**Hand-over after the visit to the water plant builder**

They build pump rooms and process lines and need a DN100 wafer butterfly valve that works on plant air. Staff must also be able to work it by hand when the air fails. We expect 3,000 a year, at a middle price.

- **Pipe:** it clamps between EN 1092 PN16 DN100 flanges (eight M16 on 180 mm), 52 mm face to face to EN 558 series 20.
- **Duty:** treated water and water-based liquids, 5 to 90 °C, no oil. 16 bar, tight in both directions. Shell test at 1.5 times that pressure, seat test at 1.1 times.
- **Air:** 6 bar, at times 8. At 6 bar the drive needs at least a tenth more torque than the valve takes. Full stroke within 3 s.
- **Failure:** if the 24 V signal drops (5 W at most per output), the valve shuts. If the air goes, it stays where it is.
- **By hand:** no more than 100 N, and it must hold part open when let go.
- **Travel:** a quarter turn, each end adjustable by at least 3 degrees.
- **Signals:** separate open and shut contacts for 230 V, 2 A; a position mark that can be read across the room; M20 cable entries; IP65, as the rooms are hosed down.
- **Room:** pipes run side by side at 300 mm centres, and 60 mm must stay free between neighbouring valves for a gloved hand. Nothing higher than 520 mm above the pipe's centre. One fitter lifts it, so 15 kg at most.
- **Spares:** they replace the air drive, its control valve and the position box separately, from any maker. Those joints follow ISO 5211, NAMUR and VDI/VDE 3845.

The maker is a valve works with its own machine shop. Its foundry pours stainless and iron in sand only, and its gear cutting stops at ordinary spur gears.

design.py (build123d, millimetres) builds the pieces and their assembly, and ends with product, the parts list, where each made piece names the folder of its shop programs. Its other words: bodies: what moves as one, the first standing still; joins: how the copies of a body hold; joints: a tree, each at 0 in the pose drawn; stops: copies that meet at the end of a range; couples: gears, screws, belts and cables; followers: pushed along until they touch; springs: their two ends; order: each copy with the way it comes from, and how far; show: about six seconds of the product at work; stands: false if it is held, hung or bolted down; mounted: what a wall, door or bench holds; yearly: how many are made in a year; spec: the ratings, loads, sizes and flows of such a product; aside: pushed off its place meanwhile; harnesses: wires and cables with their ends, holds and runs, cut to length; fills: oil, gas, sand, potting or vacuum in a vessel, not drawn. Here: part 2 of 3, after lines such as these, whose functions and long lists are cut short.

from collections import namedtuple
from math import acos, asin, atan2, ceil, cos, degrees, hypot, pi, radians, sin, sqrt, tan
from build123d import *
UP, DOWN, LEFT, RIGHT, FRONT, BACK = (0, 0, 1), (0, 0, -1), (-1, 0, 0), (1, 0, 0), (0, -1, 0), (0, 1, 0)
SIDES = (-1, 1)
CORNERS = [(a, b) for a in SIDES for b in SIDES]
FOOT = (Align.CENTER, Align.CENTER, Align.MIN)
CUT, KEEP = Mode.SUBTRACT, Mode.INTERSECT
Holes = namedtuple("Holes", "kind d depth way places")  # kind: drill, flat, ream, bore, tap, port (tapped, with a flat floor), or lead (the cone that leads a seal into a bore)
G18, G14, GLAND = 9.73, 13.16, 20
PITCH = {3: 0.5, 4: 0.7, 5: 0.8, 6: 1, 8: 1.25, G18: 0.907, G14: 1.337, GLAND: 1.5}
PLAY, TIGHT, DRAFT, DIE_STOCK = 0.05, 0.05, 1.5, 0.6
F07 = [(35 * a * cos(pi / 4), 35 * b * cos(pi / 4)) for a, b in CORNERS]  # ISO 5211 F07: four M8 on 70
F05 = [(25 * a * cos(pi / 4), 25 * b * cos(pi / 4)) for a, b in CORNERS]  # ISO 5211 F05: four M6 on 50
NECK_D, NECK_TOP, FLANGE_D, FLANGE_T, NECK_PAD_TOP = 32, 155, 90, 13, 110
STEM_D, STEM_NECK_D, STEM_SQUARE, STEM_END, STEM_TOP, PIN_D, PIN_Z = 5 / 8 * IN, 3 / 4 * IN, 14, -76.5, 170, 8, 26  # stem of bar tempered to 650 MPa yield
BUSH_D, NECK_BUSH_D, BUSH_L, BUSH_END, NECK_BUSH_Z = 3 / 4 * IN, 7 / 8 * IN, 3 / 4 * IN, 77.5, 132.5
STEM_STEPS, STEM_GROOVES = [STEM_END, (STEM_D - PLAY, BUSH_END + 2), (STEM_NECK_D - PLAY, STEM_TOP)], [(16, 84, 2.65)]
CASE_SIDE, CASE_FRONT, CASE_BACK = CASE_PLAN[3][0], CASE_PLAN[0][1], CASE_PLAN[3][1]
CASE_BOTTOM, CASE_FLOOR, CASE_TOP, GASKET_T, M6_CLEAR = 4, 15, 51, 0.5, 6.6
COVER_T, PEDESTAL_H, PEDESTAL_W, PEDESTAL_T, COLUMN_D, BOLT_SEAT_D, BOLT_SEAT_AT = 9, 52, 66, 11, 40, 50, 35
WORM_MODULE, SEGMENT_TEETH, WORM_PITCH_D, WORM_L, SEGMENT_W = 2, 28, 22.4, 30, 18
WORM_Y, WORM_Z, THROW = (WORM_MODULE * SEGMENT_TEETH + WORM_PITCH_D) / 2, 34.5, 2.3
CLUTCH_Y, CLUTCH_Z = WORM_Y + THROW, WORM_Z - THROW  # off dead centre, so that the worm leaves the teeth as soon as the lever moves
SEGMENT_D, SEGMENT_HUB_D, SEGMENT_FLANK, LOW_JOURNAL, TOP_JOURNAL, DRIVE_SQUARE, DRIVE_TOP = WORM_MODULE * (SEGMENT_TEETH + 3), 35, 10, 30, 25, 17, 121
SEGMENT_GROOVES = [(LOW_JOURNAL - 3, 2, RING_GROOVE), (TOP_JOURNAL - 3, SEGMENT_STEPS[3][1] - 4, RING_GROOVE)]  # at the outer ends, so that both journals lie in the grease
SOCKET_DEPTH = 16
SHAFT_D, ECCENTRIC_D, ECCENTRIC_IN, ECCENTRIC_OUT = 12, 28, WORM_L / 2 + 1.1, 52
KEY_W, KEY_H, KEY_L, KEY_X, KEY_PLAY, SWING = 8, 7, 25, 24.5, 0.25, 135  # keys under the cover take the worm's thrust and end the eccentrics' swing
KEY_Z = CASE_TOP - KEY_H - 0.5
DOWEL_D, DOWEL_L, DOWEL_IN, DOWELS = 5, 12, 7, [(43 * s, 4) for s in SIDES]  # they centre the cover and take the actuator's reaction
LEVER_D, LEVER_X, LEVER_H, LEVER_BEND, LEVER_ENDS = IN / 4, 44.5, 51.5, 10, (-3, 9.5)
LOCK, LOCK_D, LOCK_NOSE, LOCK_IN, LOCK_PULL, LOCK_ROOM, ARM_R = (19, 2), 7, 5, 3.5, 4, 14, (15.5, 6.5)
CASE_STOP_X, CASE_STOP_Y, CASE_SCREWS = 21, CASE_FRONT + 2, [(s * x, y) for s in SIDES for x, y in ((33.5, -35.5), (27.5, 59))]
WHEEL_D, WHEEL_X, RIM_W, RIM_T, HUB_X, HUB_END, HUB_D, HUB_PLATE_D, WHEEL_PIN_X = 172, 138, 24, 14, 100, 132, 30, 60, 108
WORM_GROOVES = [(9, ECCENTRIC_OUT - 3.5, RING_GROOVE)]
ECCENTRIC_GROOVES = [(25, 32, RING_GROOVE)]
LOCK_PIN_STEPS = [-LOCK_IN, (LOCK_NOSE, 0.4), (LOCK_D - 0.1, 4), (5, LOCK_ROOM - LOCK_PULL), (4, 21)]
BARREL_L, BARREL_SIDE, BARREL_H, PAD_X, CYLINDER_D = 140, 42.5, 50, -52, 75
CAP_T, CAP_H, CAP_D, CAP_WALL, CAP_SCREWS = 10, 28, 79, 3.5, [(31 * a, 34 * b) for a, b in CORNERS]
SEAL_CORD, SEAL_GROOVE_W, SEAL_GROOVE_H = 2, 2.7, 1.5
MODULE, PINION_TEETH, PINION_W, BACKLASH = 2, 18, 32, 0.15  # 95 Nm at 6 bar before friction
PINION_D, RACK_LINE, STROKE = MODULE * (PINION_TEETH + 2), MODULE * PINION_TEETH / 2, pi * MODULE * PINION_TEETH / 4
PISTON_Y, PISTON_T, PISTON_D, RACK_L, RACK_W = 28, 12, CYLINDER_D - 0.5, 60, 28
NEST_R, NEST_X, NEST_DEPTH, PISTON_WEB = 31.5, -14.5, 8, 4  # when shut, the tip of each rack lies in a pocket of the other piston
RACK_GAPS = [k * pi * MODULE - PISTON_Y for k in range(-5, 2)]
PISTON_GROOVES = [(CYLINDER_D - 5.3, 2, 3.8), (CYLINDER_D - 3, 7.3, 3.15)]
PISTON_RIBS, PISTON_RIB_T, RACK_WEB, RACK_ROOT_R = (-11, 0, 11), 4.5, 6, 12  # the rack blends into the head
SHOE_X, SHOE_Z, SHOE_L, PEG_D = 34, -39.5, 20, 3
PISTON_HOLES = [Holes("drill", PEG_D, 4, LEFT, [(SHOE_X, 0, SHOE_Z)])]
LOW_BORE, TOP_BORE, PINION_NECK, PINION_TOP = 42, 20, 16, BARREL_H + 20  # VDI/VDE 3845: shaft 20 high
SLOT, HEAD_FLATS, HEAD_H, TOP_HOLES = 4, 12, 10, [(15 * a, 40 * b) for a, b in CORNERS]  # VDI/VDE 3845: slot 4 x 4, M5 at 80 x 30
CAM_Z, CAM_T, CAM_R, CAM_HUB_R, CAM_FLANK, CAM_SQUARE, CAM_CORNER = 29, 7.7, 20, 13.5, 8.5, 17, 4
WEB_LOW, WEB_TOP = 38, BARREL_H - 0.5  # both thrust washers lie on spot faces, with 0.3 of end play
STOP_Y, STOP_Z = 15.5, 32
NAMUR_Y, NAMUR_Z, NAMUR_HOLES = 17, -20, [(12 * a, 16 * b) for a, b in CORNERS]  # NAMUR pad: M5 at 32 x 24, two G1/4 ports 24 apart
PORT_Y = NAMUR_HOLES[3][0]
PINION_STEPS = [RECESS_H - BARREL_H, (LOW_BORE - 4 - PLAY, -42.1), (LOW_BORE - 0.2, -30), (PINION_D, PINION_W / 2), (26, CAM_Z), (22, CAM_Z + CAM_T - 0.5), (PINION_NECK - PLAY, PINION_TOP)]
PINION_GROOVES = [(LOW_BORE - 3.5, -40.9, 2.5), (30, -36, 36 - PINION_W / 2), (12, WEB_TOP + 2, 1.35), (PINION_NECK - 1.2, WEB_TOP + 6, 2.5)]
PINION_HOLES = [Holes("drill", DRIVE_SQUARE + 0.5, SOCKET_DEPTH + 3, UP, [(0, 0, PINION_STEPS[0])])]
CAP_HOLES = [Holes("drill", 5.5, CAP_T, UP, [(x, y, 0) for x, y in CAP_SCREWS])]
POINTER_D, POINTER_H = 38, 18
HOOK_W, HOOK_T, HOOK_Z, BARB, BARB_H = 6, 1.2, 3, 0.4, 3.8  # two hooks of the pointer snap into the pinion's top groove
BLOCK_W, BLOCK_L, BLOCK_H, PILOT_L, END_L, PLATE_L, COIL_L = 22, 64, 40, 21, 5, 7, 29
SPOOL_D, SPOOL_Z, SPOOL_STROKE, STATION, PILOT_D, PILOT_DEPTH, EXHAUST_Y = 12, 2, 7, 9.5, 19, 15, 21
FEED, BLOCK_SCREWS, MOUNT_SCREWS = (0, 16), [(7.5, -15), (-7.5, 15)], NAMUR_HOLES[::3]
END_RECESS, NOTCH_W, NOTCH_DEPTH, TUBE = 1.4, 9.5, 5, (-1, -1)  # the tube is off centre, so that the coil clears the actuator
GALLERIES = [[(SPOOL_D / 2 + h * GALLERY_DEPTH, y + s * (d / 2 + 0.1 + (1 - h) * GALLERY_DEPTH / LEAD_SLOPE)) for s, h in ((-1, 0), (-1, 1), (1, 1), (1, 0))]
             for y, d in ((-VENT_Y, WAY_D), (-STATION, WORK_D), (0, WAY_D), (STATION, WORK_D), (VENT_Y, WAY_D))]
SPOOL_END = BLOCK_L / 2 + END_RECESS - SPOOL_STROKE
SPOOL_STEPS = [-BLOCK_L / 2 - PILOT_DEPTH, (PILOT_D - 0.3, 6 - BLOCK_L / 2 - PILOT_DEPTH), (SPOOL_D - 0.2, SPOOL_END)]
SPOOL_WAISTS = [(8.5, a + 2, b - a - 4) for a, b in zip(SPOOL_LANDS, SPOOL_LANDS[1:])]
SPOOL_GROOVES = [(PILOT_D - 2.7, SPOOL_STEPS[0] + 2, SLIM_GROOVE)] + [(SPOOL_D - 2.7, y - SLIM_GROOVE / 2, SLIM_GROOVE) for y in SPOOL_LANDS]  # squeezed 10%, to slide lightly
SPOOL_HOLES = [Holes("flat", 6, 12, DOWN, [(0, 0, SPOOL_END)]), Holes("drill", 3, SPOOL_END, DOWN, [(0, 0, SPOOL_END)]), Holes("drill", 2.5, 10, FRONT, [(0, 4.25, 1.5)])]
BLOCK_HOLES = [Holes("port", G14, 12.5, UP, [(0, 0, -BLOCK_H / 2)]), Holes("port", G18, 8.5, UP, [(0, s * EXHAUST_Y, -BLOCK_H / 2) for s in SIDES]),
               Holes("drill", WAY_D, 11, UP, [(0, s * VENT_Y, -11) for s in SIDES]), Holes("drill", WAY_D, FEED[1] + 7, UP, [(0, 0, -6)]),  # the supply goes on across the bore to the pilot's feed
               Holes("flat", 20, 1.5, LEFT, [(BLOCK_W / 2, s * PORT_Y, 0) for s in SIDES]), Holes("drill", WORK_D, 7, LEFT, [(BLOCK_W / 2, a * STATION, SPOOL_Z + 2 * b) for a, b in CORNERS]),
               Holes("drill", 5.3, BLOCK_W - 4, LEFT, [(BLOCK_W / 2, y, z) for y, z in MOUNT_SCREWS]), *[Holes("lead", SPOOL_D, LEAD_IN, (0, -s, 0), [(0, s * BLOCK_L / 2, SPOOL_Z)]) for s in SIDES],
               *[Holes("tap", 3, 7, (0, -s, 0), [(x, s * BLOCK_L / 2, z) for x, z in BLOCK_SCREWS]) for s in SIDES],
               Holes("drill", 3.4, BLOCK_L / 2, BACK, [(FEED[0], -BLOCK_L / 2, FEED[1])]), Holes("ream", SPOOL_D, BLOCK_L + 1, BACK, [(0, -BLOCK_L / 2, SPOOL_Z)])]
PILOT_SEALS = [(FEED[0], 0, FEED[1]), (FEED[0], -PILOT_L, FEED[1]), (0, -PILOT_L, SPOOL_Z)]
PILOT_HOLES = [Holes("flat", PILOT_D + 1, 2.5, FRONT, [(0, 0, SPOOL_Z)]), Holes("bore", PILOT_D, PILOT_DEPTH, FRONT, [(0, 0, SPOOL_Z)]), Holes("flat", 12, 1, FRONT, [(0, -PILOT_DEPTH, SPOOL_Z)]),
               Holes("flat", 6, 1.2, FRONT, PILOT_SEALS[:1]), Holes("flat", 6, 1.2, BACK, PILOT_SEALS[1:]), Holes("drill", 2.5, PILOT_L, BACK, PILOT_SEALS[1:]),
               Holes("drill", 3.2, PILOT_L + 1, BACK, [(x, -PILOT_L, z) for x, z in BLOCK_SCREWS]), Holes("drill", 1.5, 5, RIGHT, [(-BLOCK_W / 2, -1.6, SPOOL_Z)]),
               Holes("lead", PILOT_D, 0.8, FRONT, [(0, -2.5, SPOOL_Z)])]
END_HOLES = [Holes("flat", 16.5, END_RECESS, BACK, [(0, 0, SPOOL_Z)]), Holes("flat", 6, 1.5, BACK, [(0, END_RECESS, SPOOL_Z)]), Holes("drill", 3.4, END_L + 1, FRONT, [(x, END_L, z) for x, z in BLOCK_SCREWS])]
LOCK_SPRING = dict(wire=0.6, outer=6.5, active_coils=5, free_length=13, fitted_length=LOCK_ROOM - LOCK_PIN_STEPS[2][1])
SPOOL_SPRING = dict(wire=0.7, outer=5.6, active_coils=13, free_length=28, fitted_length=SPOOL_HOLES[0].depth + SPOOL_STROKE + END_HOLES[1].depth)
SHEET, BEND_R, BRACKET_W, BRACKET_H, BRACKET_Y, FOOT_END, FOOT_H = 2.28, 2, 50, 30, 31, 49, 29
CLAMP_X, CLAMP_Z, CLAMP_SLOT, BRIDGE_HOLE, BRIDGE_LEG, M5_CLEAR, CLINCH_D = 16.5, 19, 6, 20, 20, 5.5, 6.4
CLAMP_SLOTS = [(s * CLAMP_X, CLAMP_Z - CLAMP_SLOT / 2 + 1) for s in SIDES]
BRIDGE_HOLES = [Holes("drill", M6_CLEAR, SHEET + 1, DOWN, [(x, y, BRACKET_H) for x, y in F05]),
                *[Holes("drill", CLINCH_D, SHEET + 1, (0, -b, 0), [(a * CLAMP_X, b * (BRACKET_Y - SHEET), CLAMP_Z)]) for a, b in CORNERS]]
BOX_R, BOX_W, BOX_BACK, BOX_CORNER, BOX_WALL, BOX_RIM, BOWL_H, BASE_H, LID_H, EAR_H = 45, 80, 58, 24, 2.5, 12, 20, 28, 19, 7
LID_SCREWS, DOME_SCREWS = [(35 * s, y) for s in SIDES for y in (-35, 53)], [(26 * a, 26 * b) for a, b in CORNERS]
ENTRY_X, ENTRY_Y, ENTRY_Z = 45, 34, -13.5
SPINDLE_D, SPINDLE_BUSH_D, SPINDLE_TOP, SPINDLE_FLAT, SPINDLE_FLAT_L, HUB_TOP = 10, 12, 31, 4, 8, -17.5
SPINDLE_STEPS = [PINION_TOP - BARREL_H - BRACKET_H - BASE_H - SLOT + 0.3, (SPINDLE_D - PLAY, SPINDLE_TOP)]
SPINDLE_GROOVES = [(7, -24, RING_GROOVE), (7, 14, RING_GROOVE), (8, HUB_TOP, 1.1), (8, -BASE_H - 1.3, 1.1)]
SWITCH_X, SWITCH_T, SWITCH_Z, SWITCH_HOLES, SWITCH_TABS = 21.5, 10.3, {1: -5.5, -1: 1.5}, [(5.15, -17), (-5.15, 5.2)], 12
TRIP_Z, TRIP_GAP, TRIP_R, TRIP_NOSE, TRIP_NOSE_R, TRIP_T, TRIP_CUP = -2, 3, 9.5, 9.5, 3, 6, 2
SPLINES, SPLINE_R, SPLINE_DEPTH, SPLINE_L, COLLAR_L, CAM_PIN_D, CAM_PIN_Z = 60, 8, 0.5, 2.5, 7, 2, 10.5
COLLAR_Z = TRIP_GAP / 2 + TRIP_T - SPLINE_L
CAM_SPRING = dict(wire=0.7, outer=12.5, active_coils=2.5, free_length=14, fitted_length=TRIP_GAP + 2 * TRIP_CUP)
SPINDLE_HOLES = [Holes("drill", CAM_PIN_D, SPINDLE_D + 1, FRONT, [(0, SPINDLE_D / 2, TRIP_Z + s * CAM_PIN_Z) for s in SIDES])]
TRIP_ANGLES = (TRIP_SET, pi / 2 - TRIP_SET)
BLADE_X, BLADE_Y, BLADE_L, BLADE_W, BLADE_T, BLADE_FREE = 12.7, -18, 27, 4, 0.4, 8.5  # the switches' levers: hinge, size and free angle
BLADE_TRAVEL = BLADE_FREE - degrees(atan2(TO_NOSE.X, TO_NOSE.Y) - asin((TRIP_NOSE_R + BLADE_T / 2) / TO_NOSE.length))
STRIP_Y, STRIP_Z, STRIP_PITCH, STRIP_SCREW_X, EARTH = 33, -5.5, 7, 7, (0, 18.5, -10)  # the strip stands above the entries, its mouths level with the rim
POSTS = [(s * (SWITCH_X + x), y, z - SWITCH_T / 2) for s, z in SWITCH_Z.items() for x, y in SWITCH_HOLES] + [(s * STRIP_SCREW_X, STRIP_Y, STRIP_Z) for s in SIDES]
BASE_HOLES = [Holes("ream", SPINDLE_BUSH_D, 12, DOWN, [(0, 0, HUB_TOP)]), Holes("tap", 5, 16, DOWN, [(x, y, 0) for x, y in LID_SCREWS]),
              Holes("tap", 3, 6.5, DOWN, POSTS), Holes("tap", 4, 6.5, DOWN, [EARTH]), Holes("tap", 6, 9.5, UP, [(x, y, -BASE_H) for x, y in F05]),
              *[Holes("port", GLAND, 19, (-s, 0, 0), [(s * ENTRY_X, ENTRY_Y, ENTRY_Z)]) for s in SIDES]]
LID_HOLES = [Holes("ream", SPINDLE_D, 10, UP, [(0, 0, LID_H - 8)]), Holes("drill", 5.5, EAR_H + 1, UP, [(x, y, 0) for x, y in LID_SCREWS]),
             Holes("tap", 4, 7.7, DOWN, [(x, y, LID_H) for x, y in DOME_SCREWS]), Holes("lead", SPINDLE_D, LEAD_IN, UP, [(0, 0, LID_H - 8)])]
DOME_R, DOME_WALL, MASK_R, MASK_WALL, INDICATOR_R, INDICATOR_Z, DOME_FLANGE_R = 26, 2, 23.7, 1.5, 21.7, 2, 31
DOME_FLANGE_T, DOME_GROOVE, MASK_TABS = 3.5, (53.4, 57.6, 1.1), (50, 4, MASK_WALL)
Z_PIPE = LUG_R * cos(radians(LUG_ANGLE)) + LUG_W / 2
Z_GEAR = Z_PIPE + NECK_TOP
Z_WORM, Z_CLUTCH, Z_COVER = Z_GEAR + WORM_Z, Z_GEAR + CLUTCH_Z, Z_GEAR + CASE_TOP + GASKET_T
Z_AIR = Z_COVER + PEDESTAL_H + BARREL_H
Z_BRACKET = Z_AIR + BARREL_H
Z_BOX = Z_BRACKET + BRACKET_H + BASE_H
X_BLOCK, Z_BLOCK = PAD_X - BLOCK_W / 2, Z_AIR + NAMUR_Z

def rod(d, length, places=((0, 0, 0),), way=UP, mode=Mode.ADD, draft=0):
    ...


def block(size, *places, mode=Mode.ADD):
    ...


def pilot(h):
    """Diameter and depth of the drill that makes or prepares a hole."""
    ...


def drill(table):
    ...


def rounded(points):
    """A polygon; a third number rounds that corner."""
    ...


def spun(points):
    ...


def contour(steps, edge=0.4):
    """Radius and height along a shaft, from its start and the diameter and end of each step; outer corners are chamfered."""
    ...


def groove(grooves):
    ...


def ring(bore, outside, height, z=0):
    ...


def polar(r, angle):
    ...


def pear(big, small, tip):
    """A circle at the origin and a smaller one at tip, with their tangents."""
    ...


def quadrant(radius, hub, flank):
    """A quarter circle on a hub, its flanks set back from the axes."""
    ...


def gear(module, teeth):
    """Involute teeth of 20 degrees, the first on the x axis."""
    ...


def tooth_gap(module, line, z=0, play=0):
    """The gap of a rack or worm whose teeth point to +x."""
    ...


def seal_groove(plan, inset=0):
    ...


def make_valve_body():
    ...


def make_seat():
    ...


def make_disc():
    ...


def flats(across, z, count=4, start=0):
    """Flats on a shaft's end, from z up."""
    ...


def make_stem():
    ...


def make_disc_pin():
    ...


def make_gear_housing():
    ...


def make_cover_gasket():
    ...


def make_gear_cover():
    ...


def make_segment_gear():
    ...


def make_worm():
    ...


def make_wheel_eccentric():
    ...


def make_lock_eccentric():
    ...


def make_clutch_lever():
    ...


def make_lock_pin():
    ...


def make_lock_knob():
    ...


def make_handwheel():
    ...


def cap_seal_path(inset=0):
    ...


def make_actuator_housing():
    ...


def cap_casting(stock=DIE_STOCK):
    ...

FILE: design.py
def make_front_cap():
    with BuildPart() as part:
        add(cap_casting())
        split(bisect_by=Plane.XY)
        drill(CAP_HOLES)
    return part.part


def make_rear_cap():
    return mirror(make_front_cap(), Plane.YZ)


def rack_gaps():
    with BuildSketch() as sketch:
        for z in RACK_GAPS:
            add(rounded([(-x, y) for x, y in tooth_gap(MODULE, -RACK_LINE, z)[::-1]]))
    return sketch.sketch


def rack_slide(side):
    """The room in front of half the rack, which a slide of the die fills; its draft leaves the stock on the teeth."""
    tip, root, last = RACK_LINE - MODULE + 0.7, RACK_LINE + MODULE, RACK_GAPS[-1]
    with BuildPart() as part:
        with BuildSketch(Plane.XZ.offset(-40 * side)):
            add(rounded([(5, 0.8), (5, -RACK_L - 6), (tip, -RACK_L - 6), (tip, last + 4), (root, last + 5.5), (root, 0.8, RACK_ROOT_R)]))
            add(rack_gaps())
        extrude(amount=40, dir=(0, -side, 0), taper=1)
    return part.part


def nest(wall):
    reach = sqrt((NEST_R + wall) ** 2 - (RACK_W / 2 + 1 + wall) ** 2)
    half = [(NEST_X + wall, RACK_W / 2 + 1 + wall, 2 + wall), (-reach, RACK_W / 2 + 1 + wall, 2 + wall), (-NEST_R - wall, 4, 4)]
    return rounded(half + [(x, -y, r) for x, y, r in half[::-1]])


def root_pins():  # the die's pins that core the rack's root between the ribs
    with BuildPart() as part:
        rod(5, 6.5, [(RACK_LINE + 3.5, y / 2, 5) for y in PISTON_RIBS[::2]], DOWN, draft=5)
    return part.part


def piston_casting(stock=DIE_STOCK):
    r = PISTON_D / 2 + stock
    rack = [(RACK_LINE - RACK_ROOT_R + 1, RACK_W / 2 + 0.5, 1.5), (26.5, RACK_W / 2 + 0.5, 1.5), (26.5, RACK_WEB / 2, 1)]
    with BuildPart() as part:
        add(spun([(0, 0), (r + 0.3, 0), (r, PISTON_T + stock), (r - 6, PISTON_T + stock), (r - 6.6, 5, 1.5), (0, 5)]))
        with BuildSketch(Plane.XY.offset(4.5)):
            with Locations(*[(0, y) for y in PISTON_RIBS]):
                Rectangle(2 * r - 10, PISTON_RIB_T + 0.5)
            add(nest(PISTON_WEB))
        extrude(amount=PISTON_T - 4.8, taper=2)
        for half, length in ((rack + [(31.3, RACK_WEB / 2, 1)], RACK_L), (rack + [(31, RACK_WEB / 2, 1), (31, 12, 1.2), (34.7, 12, 1.2), (36.5, 3, 4)], RACK_L - NEST_DEPTH)):
            with BuildSketch():
                add(rounded([(x, -y, c) for x, y, c in half] + half[::-1]))
            extrude(amount=-length, taper=0.7)
        extrude(nest(0), NEST_DEPTH, UP, taper=3, mode=CUT)
        add(root_pins(), mode=CUT)
        add([rack_slide(s) for s in SIDES], mode=CUT)
    return part.part


def make_piston():
    with BuildPart() as part:
        add(piston_casting())
        add(spun(contour([-RACK_L - 1, (PISTON_D, PISTON_T)])), mode=KEEP)
        groove(PISTON_GROOVES)
        extrude(Plane.XZ * rack_gaps(), RACK_W, both=True, mode=CUT)
        block((10, RACK_W, SHOE_L + 0.3), (SHOE_X + 5, 0, SHOE_Z - SHOE_L / 2 - 0.15), mode=CUT)
        drill(PISTON_HOLES)
    return part.part


def make_rack_shoe():
    with BuildPart() as part:
        with BuildSketch():
            RectangleRounded(SHOE_L, 18, 2)
        extrude(amount=5, taper=2)
        rod(CYLINDER_D - 0.1, 2 * SHOE_L, [(-SHOE_L, 0, -SHOE_X)], RIGHT, KEEP)
        rod(PEG_D - 0.2, 3, way=DOWN)
    return part.part


def make_pinion():
    with BuildPart() as part:
        add(spun(contour(PINION_STEPS)))
        with BuildSketch():
            Circle(PINION_D)
            add(gear(MODULE, PINION_TEETH), mode=CUT)
        extrude(amount=PINION_W / 2, both=True, mode=CUT)
        groove(PINION_GROOVES)
        with BuildSketch(Plane.XY.offset(CAM_Z)):
            Circle(CAM_R)
            RectangleRounded(CAM_SQUARE - PLAY, CAM_SQUARE - PLAY, CAM_CORNER, mode=CUT)
        extrude(amount=CAM_T, mode=CUT)
        flats(HEAD_FLATS, PINION_TOP - HEAD_H, 2, 90)
        block((PINION_NECK, SLOT, SLOT), (0, 0, PINION_TOP - SLOT), mode=CUT)
        block((DRIVE_SQUARE, DRIVE_SQUARE, SOCKET_DEPTH), (0, 0, PINION_STEPS[0]), mode=CUT)
        drill(PINION_HOLES)
    return part.part


def make_stop_cam():
    with BuildPart() as part:
        with BuildSketch():
            add(quadrant(CAM_R, CAM_HUB_R, CAM_FLANK))
            RectangleRounded(CAM_SQUARE, CAM_SQUARE, CAM_CORNER, mode=CUT)
        extrude(amount=CAM_T)
    return part.part


def keyed_hole(d, across, z, below, above):
    """A moulded hole with two flats that slips over a shaft's end; it narrows upwards, faster above z."""
    with BuildPart() as part:
        for length, taper in ((-below, -0.7), (above, 2)):
            with BuildSketch(Plane.XY.offset(z)):
                Circle(d / 2 + 0.1)
                Rectangle(d + 1, across + 0.2, mode=KEEP)
            extrude(amount=length, taper=taper)
    return part.part


def hook_window():
    """The room between the pointer's hooks, from their barbs up."""
    with BuildPart() as part:
        with BuildSketch(Plane.XY.offset(HOOK_Z + BARB_H)):
            Rectangle(PINION_NECK + 0.2, HOOK_W + 0.4)
        extrude(amount=POINTER_H, taper=-3)
    return part.part


def make_pointer():
    r, neck = POINTER_D / 2, PINION_NECK / 2
    with BuildPart() as part:
        add(spun([(r, 0), (r - 0.6, POINTER_H, 3), (0, POINTER_H), (0, POINTER_H - HEAD_H + 1), (9.4, POINTER_H - HEAD_H + 1), (9.6, POINTER_H - 2), (r - 2.5, POINTER_H - 2, 1), (r - 2, 0)]))
        rod(3, POINTER_H - 3, [(s * r, 0, 0) for s in SIDES], draft=2)  # ridges in line with the disc
        add(keyed_hole(PINION_NECK, HEAD_FLATS, POINTER_H, HEAD_H, 1), mode=CUT)
        with BuildSketch(Plane.XY.offset(POINTER_H - 2)):  # the hub is parted for the hooks
            Rectangle(PINION_NECK + 6, HOOK_W + 4)
        extrude(amount=-HEAD_H, taper=-1, mode=CUT)
        with BuildSketch(Plane.XY.offset(HOOK_Z)):
            Rectangle(PINION_NECK + 2 * HOOK_T, HOOK_W)
        extrude(amount=POINTER_H - HOOK_Z - 1, taper=-3)
        add(hook_window(), mode=CUT)
        add(spun([(0, HOOK_Z), (neck + HOOK_T / 2, HOOK_Z), (neck - BARB, HOOK_Z + BARB_H - 0.4), (neck - BARB, HOOK_Z + BARB_H), (0, HOOK_Z + BARB_H)]), mode=CUT)
    return part.part


# Solenoid valve
def valve_block(start, length, holes):
    with BuildPart() as part:
        with BuildSketch(Plane.XZ.offset(-start)):
            Rectangle(BLOCK_W, BLOCK_H)
        extrude(amount=-length)
        drill(holes)
    return part.part


def make_solenoid_body():
    with BuildPart() as part:
        add(valve_block(-BLOCK_L / 2, BLOCK_L, BLOCK_HOLES))
        with Locations(Plane((0, 0, SPOOL_Z), LEFT, BACK)):
            add([spun(profile) for profile in GALLERIES], mode=CUT)
        with BuildSketch(Plane.YZ.offset(-BLOCK_W / 2)):  # open notches for the screws' heads
            for y, z in MOUNT_SCREWS:
                SlotCenterPoint((y, 2 * z), (y, z), NOTCH_W)
        extrude(amount=NOTCH_DEPTH, mode=CUT)
    return part.part


def make_pilot_cover():
    return valve_block(-PILOT_L, PILOT_L, PILOT_HOLES)


def make_end_cover():
    return valve_block(0, END_L, END_HOLES)


def make_spool():
    with BuildPart() as part:
        add(spun(contour(SPOOL_STEPS)))
        groove(SPOOL_WAISTS + SPOOL_GROOVES)
        drill(SPOOL_HOLES)
    return part.part


def coil_spring(wire, outer, fitted_length, **_):
    return ring(outer - 2 * wire, outer, fitted_length)


def make_spool_spring():
    return coil_spring(**SPOOL_SPRING)


def make_cam_spring():
    return coil_spring(**CAM_SPRING)


def make_lock_spring():
    return coil_spring(**LOCK_SPRING)


# Bracket
def make_bracket_foot():
    inner = BRACKET_Y - SHEET
    with BuildPart() as part:
        with BuildSketch(Plane.YZ):
            add(rounded([(inner, 0, BEND_R + SHEET), (FOOT_END, 0), (FOOT_END, SHEET), (BRACKET_Y, SHEET, BEND_R), (BRACKET_Y, FOOT_H), (inner, FOOT_H)]))
        extrude(amount=BRACKET_W / 2, both=True)
        fillet(part.edges().filter_by(Axis.Y).group_by(Axis.Z)[-1] + part.edges().filter_by(Axis.Z).group_by(Axis.Y)[-1], BEND_R)
        rod(M5_CLEAR, SHEET, [(x, y, 0) for x, y in TOP_HOLES if y > 0], mode=CUT)
        with BuildSketch(Plane.XZ):
            with Locations(*CLAMP_SLOTS):
                SlotCenterToCenter(CLAMP_SLOT, M5_CLEAR, rotation=90)
        extrude(amount=-BRACKET_Y, mode=CUT)
    return part.part


def make_bracket_bridge():
    outer, low = BRACKET_Y - SHEET, BRACKET_H - BRIDGE_LEG
    half = [(outer - SHEET, BRACKET_H - SHEET, BEND_R), (outer - SHEET, low), (outer, low), (outer, BRACKET_H, BEND_R + SHEET)]
    with BuildPart() as part:
        with BuildSketch(Plane.YZ):
            add(rounded(half + [(-y, *rest) for y, *rest in half[::-1]]))
        extrude(amount=BRACKET_W / 2, both=True)
        rod(BRIDGE_HOLE, BRACKET_H, mode=CUT)
        drill(BRIDGE_HOLES)
    return part.part


# Switch box
def box_plan(inset=0):
    with BuildSketch() as sketch:
        Circle(BOX_R - inset)
        half, back = BOX_W / 2 - inset, BOX_BACK - inset
        add(rounded([(-half, 0), (half, 0), (half, back, BOX_CORNER - inset), (-half, back, BOX_CORNER - inset)]))
        fillet([v for v in sketch.vertices() if 5 < v.Y < 25], 10 + inset)
    return sketch.sketch


def ears(width):
    with BuildSketch() as sketch:
        for x, y in LID_SCREWS:
            SlotCenterPoint((x * 0.95, y - 1.75 * y / abs(y)), (x, y), width)
    return sketch.sketch


def entry_core(side):
    with BuildPart() as part:
        rod(pilot(BASE_HOLES[-1])[0] - 1.3, 100, [(side * (ENTRY_X - 17), ENTRY_Y, ENTRY_Z)], (side, 0, 0), draft=-DRAFT)
    return part.part


def base_casting(stock=DIE_STOCK):
    with BuildPart() as part:
        for plan, depth in ((box_plan(), 5), (box_plan(1), BOX_RIM), (ears(11.5), BOX_RIM + 2)):
            extrude(Pos(0, 0, stock) * plan, -depth - stock, taper=DRAFT)
        with BuildSketch(Plane.XY.offset(stock)):
            with Locations((0, ENTRY_Y)):
                RectangleRounded(2 * ENTRY_X + 2, 29, 3)
        extrude(amount=0.5 - BASE_H - stock, taper=1.1)
        for wall, mode in ((0, Mode.ADD), (BOX_WALL, CUT)):
            r = BOX_R - 3.5 - wall
            add(spun([(0, stock), (r, stock), (r - 0.6, -BOX_RIM), (r - 4, wall - BOWL_H, 4 - wall), (0, wall - BOWL_H)]), mode=mode)
            with BuildSketch(Plane.XY.offset(stock)):
                half = BOX_W / 2 - 3.5 - wall
                add(rounded([(-half, 20 + wall, 3), (half, 20 + wall, 3), *[(s * half, BOX_BACK - 3.5 - wall, BOX_CORNER - 3.5 - wall) for s in (1, -1)]]))
            extrude(amount=wall + 0.5 - BASE_H - stock, taper=2, mode=mode)
        for d, top, places in ((20, HUB_TOP, [(0, 0)]), (11, -14, F05)):
            rod(d, BASE_H - BOWL_H + 1 + stock, [(x, y, 1 - BOWL_H) for x, y in places], DOWN, draft=2)
            rod(d, top + BOWL_H - 1, [(x, y, 1 - BOWL_H) for x, y in places], draft=4)
        with BuildSketch(Plane.XY.offset(1 - BOWL_H)):  # ribs between the feet
            RectangleRounded(2 * F05[3][0] + 3.5, 2 * F05[3][1] + 3.5, 4)
            RectangleRounded(2 * F05[3][0] - 3.5, 2 * F05[3][1] - 3.5, 1, mode=CUT)
            split(bisect_by=Plane.XZ.offset(-F05[3][1] + 3))
        extrude(amount=BOWL_H - BASE_H, taper=3)
        for x, y, z in POSTS + [EARTH]:
            floor = 2 - BASE_H if y == STRIP_Y else 1 - BOWL_H
            rod(6.5 + 1.5 * (x == 0), z - floor, [(x, y, z)], DOWN, draft=-2)
        add([entry_core(s) for s in SIDES], mode=CUT)
        rod(3.7, BOX_RIM, [(x, y, stock) for x, y in LID_SCREWS], DOWN, CUT, 3)
        rod(SPINDLE_D, 8, [(0, 0, HUB_TOP)], DOWN, CUT, 4)
        rod(4.5, 10, [(x, y, -BASE_H - stock) for x, y in F05], UP, CUT, 3)
    return part.part


def make_switch_base():
    with BuildPart() as part:
        add(base_casting())
        block((2 * ENTRY_X, 200, BASE_H), (0, 0, -BASE_H), mode=KEEP)
        drill(BASE_HOLES)
    return part.part


def lid_casting(stock=DIE_STOCK):
    with BuildPart() as part:
        for plan, height in ((box_plan(), 4), (ears(11.5), EAR_H)):
            extrude(Pos(0, 0, -stock) * plan, height + stock, taper=2)
        rod(10, LID_H - 3, [(x, y, 3) for x, y in DOME_SCREWS], draft=2)
        for wall, mode in ((0, Mode.ADD), (BOX_WALL, CUT)):
            r = BOX_R - 3 - wall
            add(spun([(0, -stock), (r, -stock), (r - 0.6, 7.5 - 0.4 * wall, 8 - wall), (r - 11 + 0.6 * wall, LID_H - wall, 4 - wall), (0, LID_H - wall)]), mode=mode)
            with BuildSketch(Plane.XY.offset(-stock)):
                with Locations((0, BOX_BACK / 2)):
                    RectangleRounded(BOX_W - 7 - 2 * wall, BOX_BACK - 7 - 2 * wall, BOX_CORNER - 3.5 - wall)
            hump = extrude(amount=9.5 - wall + stock, taper=12, mode=Mode.PRIVATE)
            add(hump.fillet(4 - wall, hump.edges().group_by(Axis.Z)[-1]), mode=mode)
        rod(17, 7, [(0, 0, LID_H - 1)], DOWN, draft=4)
        rod(8.8, 9, [(x, y, LID_H - 2) for x, y in DOME_SCREWS], DOWN, draft=2)
        add(seal_groove(box_plan, 3), mode=CUT)
    return part.part


def make_switch_lid():
    with BuildPart() as part:
        add(lid_casting())
        split(bisect_by=Plane.XY)
        drill(LID_HOLES)
    return part.part


def make_switch_shaft():
    with BuildPart() as part:
        add(spun(contour(SPINDLE_STEPS)))
        groove(SPINDLE_GROOVES)
        block((20, 10, SLOT), *[(0, s * (5 + (SLOT - 0.1) / 2), SPINDLE_STEPS[0]) for s in SIDES], mode=CUT)
        flats(2 * SPINDLE_FLAT, SPINDLE_TOP - SPINDLE_FLAT_L, 2)
        drill(SPINDLE_HOLES)
    return part.part


def splines(play=0):
    return rounded([tuple(polar(SPLINE_R + play - SPLINE_DEPTH * (k % 2), pi * k / SPLINES))[:2] for k in range(2 * SPLINES)])


def make_cam_collar():
    with BuildPart() as part:
        extrude(splines(), COLLAR_L, UP)
        rod(SPINDLE_D + 0.1, COLLAR_L, mode=CUT, draft=-0.6)
        block((CAM_PIN_D, 3 * SPLINE_R, COLLAR_L), (0, 0, CAM_PIN_Z - CAM_PIN_D / 2 - COLLAR_Z), mode=CUT)
    return part.part


def make_switch_cam():
    with BuildPart() as part:
        extrude(pear(TRIP_R, TRIP_NOSE_R, (TRIP_NOSE, 0)), TRIP_T, UP, taper=0.6)
        rod(SPINDLE_D + 0.2, TRIP_T, mode=CUT)
        rod(CAM_SPRING["outer"] + 1, TRIP_CUP, mode=CUT, draft=2)
        extrude(Pos(Z=TRIP_T - SPLINE_L) * splines(0.1), SPLINE_L, UP, mode=CUT)
    return part.part


def half_ball(radius, z=0):
    Sphere(radius)
    split(bisect_by=Plane.XY.offset(z))


def make_dome():
    with BuildPart() as part:
        half_ball(DOME_R)
        with BuildSketch() as plan:
            Circle(DOME_FLANGE_R)
            for p in DOME_SCREWS[:2]:
                SlotCenterPoint((0, 0), p, 9)
            fillet([v for v in plan.vertices() if abs(v.Y) > 1 and hypot(v.X, v.Y) < DOME_FLANGE_R + 1], 2)
        extrude(amount=DOME_FLANGE_T, taper=1)
        rod(4.5, DOME_FLANGE_T, [(x, y, 0) for x, y in DOME_SCREWS], mode=CUT, draft=1)
        Sphere(DOME_R - DOME_WALL, mode=CUT)
        add(ring(*DOME_GROOVE), mode=CUT)
        block([size + 0.2 for size in MASK_TABS], (0, 0, -0.1), mode=CUT)
    return part.part


def make_mask():
    with BuildPart() as part:
        half_ball(MASK_R)
        with BuildSketch(Plane.XY.offset(MASK_R)):
            with PolarLocations(4, 2, 90):
                add(rounded([(0, 0, 3), (30, -32), (30, 32)]))
        extrude(amount=5 - MASK_R, taper=1, mode=CUT)
        block(MASK_TABS, (0, 0, 0))
        Sphere(MASK_R - MASK_WALL, mode=CUT)
    return part.part


def make_indicator():  # the two quarters that face the windows when open are printed yellow
    top = SPINDLE_TOP - LID_H
    with BuildPart() as part:
        half_ball(INDICATOR_R, INDICATOR_Z)
        Sphere(INDICATOR_R - MASK_WALL, mode=CUT)
        with BuildPart():
            rod(12.5, INDICATOR_R, [(0, 0, top - SPINDLE_FLAT_L)], draft=-1)
            Sphere(INDICATOR_R - 0.5, mode=KEEP)
        add(keyed_hole(SPINDLE_D, 2 * SPINDLE_FLAT, top, SPINDLE_FLAT_L, INDICATOR_R - top - 2.2), rotation=(0, 0, 90), mode=CUT)
    return part.part


# Bought parts
def socket_screw(d, length):
    head, key = {3: (5.5, 2.5), 5: (8.5, 4), 6: (10, 5)}[d]
    with BuildPart() as part:
        add(spun([(0, -length), (d / 2 - 0.4, -length), (d / 2, 0.4 - length), (d / 2, 0), (head / 2, 0), (head / 2, d, 0.5), (0, d)]))
        hexagon(key, 0.45 * d, d, CUT)
    return part.part


def hexagon(across, z, height, mode=Mode.ADD):
    with BuildSketch(Plane.XY.offset(z)) as sketch:
        RegularPolygon(across / 2, 6, major_radius=False)
    extrude(sketch.sketch, height, mode=mode)


def hex_head(across, height, bore=0):
    r = across / 2
    with BuildPart() as part:
        add(spun([(bore / 2, 0), (r - 0.1, 0), (1.2 * r, r / 6), (1.2 * r, height - r / 6), (r - 0.1, height), (bore / 2, height)]))
        hexagon(across, 0, height, KEEP)
    return part.part


def hex_bolt(d, length):
    with BuildPart() as part:
        add(hex_head(*{5: (8, 3.5), 6: (10, 4), 8: (13, 5.3)}[d]))
        add(spun([(0, -length), (d / 2 - 0.6, -length), (d / 2, 0.6 - length), (d / 2, 0), (0, 0)]))
    return part.part


def pan_screw(d, length):
    head, height = {3: (5.6, 2.4), 4: (8, 3.1), 5: (9.5, 3.7)}[d]
    with BuildPart() as part:
        add(spun([(0, -length), (d / 2, -length), (d / 2, 0), (head / 2, 0), (head / 2, height, height / 2), (0, height)]))
        for size in ((d, d / 5, d), (d / 5, d, d)):
            block(size, (0, 0, height / 2), mode=CUT)
    return part.part


def set_screw(d, length):
    with BuildPart() as part:
        add(spun(contour([-length, (d, 0)], min(0.6, 0.12 * d))))
        hexagon(d / 2, -d / 2, d, CUT)
    return part.part


def clinch_nut():
    return ring(5, 8.7, 2) + ring(5, CLINCH_D, -0.9)


def dowel(d, length):
    return spun(contour([0, (d, length)], d / 10))


def parallel_key():
    with BuildPart() as part:
        with BuildSketch():
            SlotOverall(KEY_L, KEY_W, rotation=90)
        extrude(amount=KEY_H)
    return part.part


def o_ring(bore, cord):
    return Torus((bore + cord) / 2, cord / 2)


def seated(place, cord):
    """An O-ring drawn onto the root of its groove."""
    root, z, width = place
    return Pos(Z=z + width / 2) * o_ring(root, cord)


def laid_o_ring(plan):
    path = plan.wire()
    with BuildPart() as part:
        with BuildSketch(Plane(path @ 0, z_dir=path % 0)):
            Circle(SEAL_CORD / 2)
        sweep(path=path)
    return part.part


def e_clip(root, outside, thickness):
    with BuildPart() as part:
        add(ring(root, outside, thickness))
        block((outside, 0.85 * root, thickness), (outside / 2, 0, 0), mode=CUT)
    return part.part


def nut_cap():
    with BuildPart() as part:
        add(spun([(0, 0), (9, 0), (8.5, 8, 2), (6.5, 9), (6.5, 19.5, 5), (0, 19.5)]))
        hexagon(13, 0, 7, CUT)
        rod(8.4, 17, mode=CUT)
    return part.part


def entry_plug():
    return spun([(0, -9), (GLAND / 2, -9), (GLAND / 2, 0), (11.5, 0), (11.5, 2, 0.8), (7.5, 2, 0.8), (7.5, -7), (0, -7)])


def pilot_valve():
    with BuildPart() as part:
        add(valve_block(-PLATE_L, PLATE_L, [Holes("flat", d, depth, BACK, [(x, -PLATE_L, z) for x, z in BLOCK_SCREWS]) for d, depth in ((3.2, PLATE_L), (6, 3.5))]))
        rod(2, 3, [(x, 0, z) for x, _, z in PILOT_SEALS[1:]], FRONT, CUT)
        rod(8, COIL_L + 5, [(TUBE[0], -PLATE_L, TUBE[1])], FRONT)
        rod(4, 1.5, [(0, -PLATE_L / 2, BLOCK_H / 2)])  # manual button
    return part.part


def coil():
    with BuildPart() as part:
        block((BLOCK_W, COIL_L, 28), (0, -COIL_L / 2, -18))
        fillet(part.edges().filter_by(Axis.Y), 2)
        rod(8.2, COIL_L, way=FRONT, mode=CUT)
        block((0.8, 5, 7), *[(5.5 * s, -COIL_L / 2 - 4, -25) for s in SIDES])
        block((5, 0.8, 7), (0, -COIL_L / 2 + 7, -25))
        rod(3, 6, [(0, -COIL_L / 2, -18)], mode=CUT)
    return part.part


def coil_nut():
    with BuildPart() as part:
        add(spun([(4, 0), (9.5, 0), (9.5, 7, 1), (0, 7), (0, 5.8), (4, 5.8)]))
        with PolarLocations(10, 12):
            Cylinder(1.5, 7, align=FOOT, mode=CUT)
    return part.part


def coil_plug():
    with BuildPart() as part:
        block((21, 28, 27), (0, 0, -27))
        fillet(part.edges().filter_by(Axis.Z), 2)
        rod(14, 8, [(0, 14, -17)], BACK)
        with Locations(Plane((0, 22, -17), z_dir=BACK)):
            add(hex_head(16, 9, 7))
        block((0.8, 5, 7), *[(5.5 * s, -4, -7) for s in SIDES], mode=CUT)
        block((5, 0.8, 7), (0, 7, -7), mode=CUT)
        rod(3.4, 27, way=DOWN, mode=CUT)
        rod(7, 2, [(0, 0, -27)], mode=CUT)
    return part.part


def microswitch():
    with BuildPart() as part:
        with BuildSketch():
            with Locations((0, -6)):
                RectangleRounded(16, 28, 2.5)
            with Locations(*SWITCH_HOLES):
                Circle(1.6, mode=CUT)
        extrude(amount=SWITCH_T / 2, both=True)
        block((0.5, 4, 3), *[(5 * k, SWITCH_TABS - 2, -1.5) for k in (-1, 0, 1)])
        block((3, 2.5, 1.5), *[(BLADE_X - SWITCH_X + 0.5, BLADE_Y, s * (BLADE_W / 2 + 0.8) - 0.75) for s in SIDES])
    return part.part


def terminal_strip():
    with BuildPart() as part:
        block((8 * STRIP_PITCH - 2, 11, 11), (0, 0, 0))
        poles = [(k - 3.5) * STRIP_PITCH for k in range(8)]
        for s in SIDES:
            rod(3, 3, [(x, 5.5 * s, 5) for x in poles], (0, -s, 0), CUT)
            rod(3.5, 2, [(x, 3 * s, 11) for x in poles], DOWN, CUT)
        rod(3.2, 11, [(s * STRIP_SCREW_X, 0, 0) for s in SIDES], mode=CUT)
    return part.part


def switch_lever():
    with BuildPart() as part:
        Cylinder(0.7, BLADE_W)
        block((BLADE_T, BLADE_L, BLADE_W), (0, BLADE_L / 2, -BLADE_W / 2))
    return part.part


def at(x=0, y=0, z=0, way=UP, x_way=None):
    return Plane((x, y, z), x_way or (BACK if way[0] else RIGHT), way).location


X_NAMUR, Y_PILOT = PAD_X - BLOCK_W + NOTCH_DEPTH, NAMUR_Y - BLOCK_L / 2
X_COIL, Y_COIL, Z_COIL = X_BLOCK + TUBE[0], Y_PILOT - PILOT_L - PLATE_L, Z_BLOCK + TUBE[1]
Y_LOCK, Z_LOCK = CLUTCH_Y - LOCK[0], Z_CLUTCH + LOCK[1]
Z_SPOOL, Y_SPRING = Z_BLOCK + SPOOL_Z, NAMUR_Y + SPOOL_END - SPOOL_HOLES[0].depth

if __name__ == "__main__":
    pipe, air, box, worm = at(z=Z_PIPE), at(z=Z_AIR), at(z=Z_BOX), at(0, WORM_Y, Z_WORM, RIGHT)
    eccentrics = [at(0, CLUTCH_Y, Z_CLUTCH, (s, 0, 0), (0, s, 0)) for s in SIDES]
    lock, spool = at(-CASE_SIDE, Y_LOCK, Z_LOCK, LEFT), at(X_BLOCK, NAMUR_Y, Z_SPOOL, BACK)
    gear_stops = [at(s * CASE_STOP_X, CASE_STOP_Y, Z_WORM, FRONT) for s in SIDES]
    air_stops = [at(-BARREL_SIDE, s * STOP_Y, Z_AIR + STOP_Z, LEFT) for s in SIDES]
    pistons = [at(0, s * PISTON_Y, Z_AIR, (0, s, 0), (s, 0, 0)) for s in SIDES]
    flange_bolts = [at(x, y, z, DOWN) for z in (Z_GEAR - FLANGE_T, Z_COVER + PEDESTAL_H - PEDESTAL_T) for x, y in F07]

    clamps = [at(a * CLAMP_X, b * BRACKET_Y, Z_BRACKET + CLAMP_Z, (0, b, 0)) for a, b in CORNERS]
    trips = [box * at(z=TRIP_Z - s * TRIP_GAP / 2, way=(0, 0, -s), x_way=tuple(polar(1, a))) for s, a in zip(SWITCH_Z, TRIP_ANGLES)]
    piston, flange_bolt, nut = make_piston(), hex_bolt(8, 25), hex_head(13, 6.8, 8)
    assembly = Compound(children=[
        pipe * make_valve_body(),  # Valve body-1
        pipe * make_seat(),  # Seat-1
        pipe * make_disc(),  # Disc-1
        pipe * make_stem(),  # Stem-1
        pipe * at(0, 0, PIN_Z, FRONT) * make_disc_pin(),  # Disc pin-1
        *[pipe * Pos(Z=z) * ring(STEM_D, BUSH_D, BUSH_L) for z in (-BUSH_END, BUSH_END - BUSH_L)],  # Stem bush
        pipe * Pos(Z=NECK_BUSH_Z) * ring(STEM_NECK_D, NECK_BUSH_D, BUSH_L),  # Neck bush-1
        pipe * seated(STEM_GROOVES[0], 2),  # Stem O-ring-1
        at(z=Z_GEAR) * make_gear_housing(),  # Gear housing-1
        at(z=Z_COVER - GASKET_T) * make_cover_gasket(),  # Cover gasket-1
        at(z=Z_COVER) * make_gear_cover(),  # Gear cover-1
        at(z=Z_GEAR) * make_segment_gear(),  # Segment gear-1
        at(z=Z_GEAR) * seated(SEGMENT_GROOVES[0], 1.8),  # Lower segment O-ring-1
        at(z=Z_GEAR) * seated(SEGMENT_GROOVES[1], 1.8),  # Upper segment O-ring-1
        worm * make_worm(),  # Worm-1
        *[worm * Pos(Z=s * (WORM_L + 1) / 2 - 0.5) * ring(SHAFT_D, 18, 1) for s in SIDES],  # Worm thrust washer
        worm * seated(WORM_GROOVES[0], 1.8),  # Worm O-ring-1
        worm * make_handwheel(),  # Handwheel-1
        worm * at(0, -14, WHEEL_PIN_X, BACK) * ring(2.4, 4, 28),  # Wheel pin-1
        eccentrics[0] * make_lock_eccentric(),  # Lock eccentric-1
        eccentrics[1] * make_wheel_eccentric(),  # Wheel eccentric-1
        *[e * seated(ECCENTRIC_GROOVES[0], 1.8) for e in eccentrics],  # Eccentric O-ring
        *[at(s * KEY_X, CLUTCH_Y, Z_GEAR + KEY_Z) * parallel_key() for s in SIDES],  # Keeper key
        *[at(x, y, Z_GEAR + CASE_TOP - DOWEL_IN) * dowel(DOWEL_D, DOWEL_L) for x, y in DOWELS],  # Cover dowel
        at(0, CLUTCH_Y, Z_CLUTCH) * make_clutch_lever(),  # Clutch lever-1
        *[e * Pos(0, end + 4, LEVER_X + LEVER_D / 2 + 4) * set_screw(4, 4) for e, end in zip(eccentrics, LEVER_ENDS)],  # Lever screw
        lock * make_lock_pin(),  # Lock pin-1
        lock * Pos(Z=LOCK_PIN_STEPS[2][1]) * make_lock_spring(),  # Lock spring-1
        lock * Pos(Z=ECCENTRIC_OUT - CASE_SIDE) * make_lock_knob(),  # Lock knob-1
        *[p * Pos(Z=45 + CASE_STOP_Y + SEGMENT_FLANK) * set_screw(8, 45) for p in gear_stops],  # Gear stop screw
        *[p * nut for p in gear_stops + [p * Pos(Z=1.5) for p in air_stops]],  # Lock nut
        *[p * nut_cap() for p in gear_stops],  # Nut cap
        *[at(x, y, Z_COVER + COVER_T - 1) * hex_bolt(6, 20) for x, y in CASE_SCREWS],  # Cover bolt
        *[p * ring(8.4, 16, 1.6) for p in flange_bolts],  # Flange washer
        *[p * Pos(Z=1.6) * flange_bolt for p in flange_bolts],  # Flange bolt
        air * make_actuator_housing(),  # Actuator housing-1
        at(0, -BARREL_L / 2, Z_AIR, FRONT) * make_front_cap(),  # Front cap-1
        at(0, BARREL_L / 2, Z_AIR, BACK, LEFT) * make_rear_cap(),  # Rear cap-1
        *[at(0, s * (BARREL_L + SEAL_GROOVE_H) / 2, Z_AIR, FRONT) * laid_o_ring(cap_seal_path()) for s in SIDES],  # Cap O-ring
        *[air * at(x, s * (BARREL_L / 2 + CAP_T - 1.5), z, (0, s, 0)) * socket_screw(5, 20) for s in SIDES for x, z in CAP_SCREWS],  # Cap screw
        *[p * piston for p in pistons],  # Piston
        *[p * seated(PISTON_GROOVES[0], 3) for p in pistons],  # Piston O-ring
        *[p * Pos(Z=PISTON_GROOVES[1][1] + 0.1) * ring(PISTON_GROOVES[1][0], CYLINDER_D - 0.06, 3) for p in pistons],  # Guide ring
        *[p * at(SHOE_X, 0, SHOE_Z, RIGHT, UP) * make_rack_shoe() for p in pistons],  # Rack shoe
        air * make_pinion(),  # Pinion-1
        air * at(z=CAM_Z, x_way=FRONT) * make_stop_cam(),  # Stop cam-1
        air * Pos(Z=PINION_STEPS[0]) * ring(LOW_BORE - 4, LOW_BORE, 4.5),  # Lower pinion bush-1
        air * Pos(Z=WEB_TOP - 6) * ring(PINION_NECK, TOP_BORE, 6),  # Upper pinion bush-1
        air * seated(PINION_GROOVES[0], 2),  # Lower pinion O-ring-1
        air * Pos(Z=WEB_TOP - 8) * o_ring(PINION_NECK, 2.5),  # Upper pinion O-ring-1
        *[air * Pos(Z=z) * ring(16.2, 30, 1) for z in (CAM_Z + CAM_T, WEB_TOP)],  # Pinion thrust washer
        air * Pos(Z=WEB_TOP + 1) * ring(16.1, 26, 1),  # Support washer-1
        air * Pos(Z=PINION_GROOVES[2][1]) * e_clip(12, 23, 1.3),  # Pinion clip-1
        *[air * at(-CAM_FLANK - 50, s * STOP_Y, STOP_Z, LEFT) * hex_bolt(8, 50) for s in SIDES],  # Air stop screw
        *[p * ring(8, 14, 1.5) for p in air_stops],  # Sealing washer
        air * Pos(Z=PINION_TOP - 1 - POINTER_H) * make_pointer(),  # Pointer-1
        at(X_BLOCK, NAMUR_Y, Z_BLOCK) * make_solenoid_body(),  # Solenoid body-1
        at(X_BLOCK, Y_PILOT, Z_BLOCK) * make_pilot_cover(),  # Pilot cover-1
        at(X_BLOCK, Y_PILOT + BLOCK_L, Z_BLOCK) * make_end_cover(),  # End cover-1
        spool * make_spool(),  # Spool-1
        spool * seated(SPOOL_GROOVES[0], 1.5),  # Pilot piston O-ring-1
        spool * Pos(Z=(BLOCK_L + END_RECESS) / 2) * o_ring(13, 1.8),  # End cover O-ring-1
        *[spool * seated(g, 1.5) for g in SPOOL_GROOVES[1:]],  # Spool O-ring
        at(X_BLOCK, Y_SPRING, Z_SPOOL, BACK) * make_spool_spring(),  # Spool spring-1
        *[at(X_BLOCK + x, Y_PILOT + y + (0.6 if y else -0.6), Z_BLOCK + z, BACK) * o_ring(3, 1.5) for x, y, z in PILOT_SEALS],  # Pilot O-ring
        *[at(PAD_X - 0.75, NAMUR_Y + s * PORT_Y, Z_BLOCK, LEFT) * o_ring(16, 2) for s in SIDES],  # Port O-ring
        *[at(X_NAMUR, NAMUR_Y + y, Z_BLOCK + z, LEFT) * socket_screw(5, 25) for y, z in MOUNT_SCREWS],  # Solenoid screw
        *[at(X_BLOCK + x, Y_COIL + 3.5, Z_BLOCK + z, FRONT) * socket_screw(3, 30) for x, z in BLOCK_SCREWS],  # Pilot screw
        *[at(X_BLOCK + x, Y_PILOT + BLOCK_L + END_L, Z_BLOCK + z, BACK) * pan_screw(3, 10) for x, z in BLOCK_SCREWS],  # End cover screw
        at(X_BLOCK, Y_PILOT - PILOT_L, Z_BLOCK) * pilot_valve(),  # Pilot valve-1
        at(X_COIL, Y_COIL, Z_COIL) * coil(),  # Coil-1
        at(X_COIL, Y_COIL - COIL_L, Z_COIL, FRONT) * coil_nut(),  # Coil nut-1
        at(X_COIL, Y_COIL - COIL_L / 2, Z_COIL - 18) * coil_plug(),  # Coil plug-1
        at(X_COIL, Y_COIL - COIL_L / 2, Z_COIL - 43, DOWN) * pan_screw(3, 30),  # Plug screw-1
        *[at(z=Z_BRACKET, x_way=(s, 0, 0)) * make_bracket_foot() for s in SIDES],  # Bracket foot
        at(z=Z_BRACKET) * make_bracket_bridge(),  # Bracket bridge-1
        *[at(x, y, Z_BRACKET + SHEET) * hex_bolt(5, 10) for x, y in TOP_HOLES],  # Foot bolt
        *[p * ring(5.3, 10, 1) for p in clamps],  # Bracket washer
        *[p * Pos(Z=1) * pan_screw(5, 8) for p in clamps],  # Bracket screw
        *[p * at(z=-2 * SHEET, way=DOWN) * clinch_nut() for p in clamps],  # Bracket nut
        *[at(x, y, Z_BRACKET + BRACKET_H - SHEET, DOWN) * socket_screw(6, 10) for x, y in F05],  # Box bolt
        box * make_switch_base(),  # Switch base-1
        box * make_switch_lid(),  # Switch lid-1
        box * Pos(Z=SEAL_GROOVE_H / 2) * laid_o_ring(box_plan(3)),  # Lid O-ring-1
        *[box * Pos(x, y, EAR_H) * hex_bolt(5, 16) for x, y in LID_SCREWS],  # Lid bolt
        *[box * at(s * ENTRY_X, ENTRY_Y, ENTRY_Z, (s, 0, 0)) * entry_plug() for s in SIDES],  # Entry plug
        box * make_switch_shaft(),  # Switch shaft-1
        box * Pos(Z=HUB_TOP - 10) * ring(SPINDLE_D, SPINDLE_BUSH_D, 10),  # Switch shaft bush-1
        *[box * seated(g, 1.8) for g in SPINDLE_GROOVES[:2]],  # Switch shaft O-ring
        *[box * at(z=z, x_way=BACK) * e_clip(8, 16, 1) for _, z, _ in SPINDLE_GROOVES[2:]],  # Switch shaft clip
        *[p * make_switch_cam() for p in trips],  # Switch cam
        *[box * at(z=TRIP_Z + s * COLLAR_Z, way=(0, 0, s)) * make_cam_collar() for s in SIDES],  # Cam collar
        *[box * at(0, -7, TRIP_Z + s * CAM_PIN_Z, BACK) * ring(1.2, CAM_PIN_D, 14) for s in SIDES],  # Cam pin
        box * Pos(Z=TRIP_Z - CAM_SPRING["fitted_length"] / 2) * make_cam_spring(),  # Cam spring-1
        *[box * at(s * SWITCH_X, 0, z, (0, 0, s), (s, 0, 0)) * microswitch() for s, z in SWITCH_Z.items()],  # Microswitch
        *[box * at(s * BLADE_X, BLADE_Y, z, (0, 0, s), (s, 0, 0)) * Rot(Z=BLADE_FREE - BLADE_TRAVEL * (s > 0)) * switch_lever() for s, z in SWITCH_Z.items()],  # Switch lever
        box * Pos(0, STRIP_Y, STRIP_Z) * terminal_strip(),  # Terminal strip-1
        *[box * Pos(x, y, z + (11 if y == STRIP_Y else SWITCH_T)) * pan_screw(3, 16) for x, y, z in POSTS],  # Switch screw
        box * Pos(EARTH) * ring(4.3, 9, 0.8),  # Earth washer-1
        box * Pos(EARTH) * Pos(Z=0.8) * pan_screw(4, 6),  # Earth screw-1
        box * Pos(Z=LID_H) * make_indicator(),  # Indicator-1
        box * Pos(Z=LID_H) * make_mask(),  # Mask-1
        box * Pos(Z=LID_H + DOME_GROOVE[2] / 2) * o_ring(54, 1.5),  # Dome O-ring-1
        box * Pos(Z=LID_H) * make_dome(),  # Dome-1
        *[box * Pos(x, y, LID_H + DOME_FLANGE_T) * pan_screw(4, 10) for x, y in DOME_SCREWS],  # Dome screw
    ])


def made(material, finish, *names, **more):
    return {name: {"folder": name.lower().replace(" ", "_"), "material": material, "finish": finish, **more} for name in names}


def bought(material, finish, items, **more):
    return {name: {"bought": item, "material": material, "finish": finish, **more} for name, item in items.items()}


def thread(male, d, start, end, pitch=None):
    return [{"male": male, "d": d, "pitch": pitch or PITCH[d], "from": start, "to": end}]


def tapped(table):
    return [thread(False, h.d, p, tuple(Vector(p) + Vector(h.way) * h.depth))[0] for h in table if h.kind in ("tap", "port") for p in h.places]


def each(name, last, first=1):
    return [f"{name}-{k}" for k in range(first, last + 1)]


def put(way, travel, *copies):
    return {"put": list(copies), "from": way, "travel": travel}


def stretch(*rings):  # O-rings are stretched into their grooves, and only split rings are opened
    return {"put": list(rings), "in_place": "opened"}


def group(name, first, *steps):
    return {"group": name, "steps": [{"put": [first]}, *steps]}


def joint(name, kind, on, moves, place, axis, span, **more):
    return {"name": name, "type": kind, "on": on, "moves": moves, "at": place, "axis": axis, "range": span, **more}
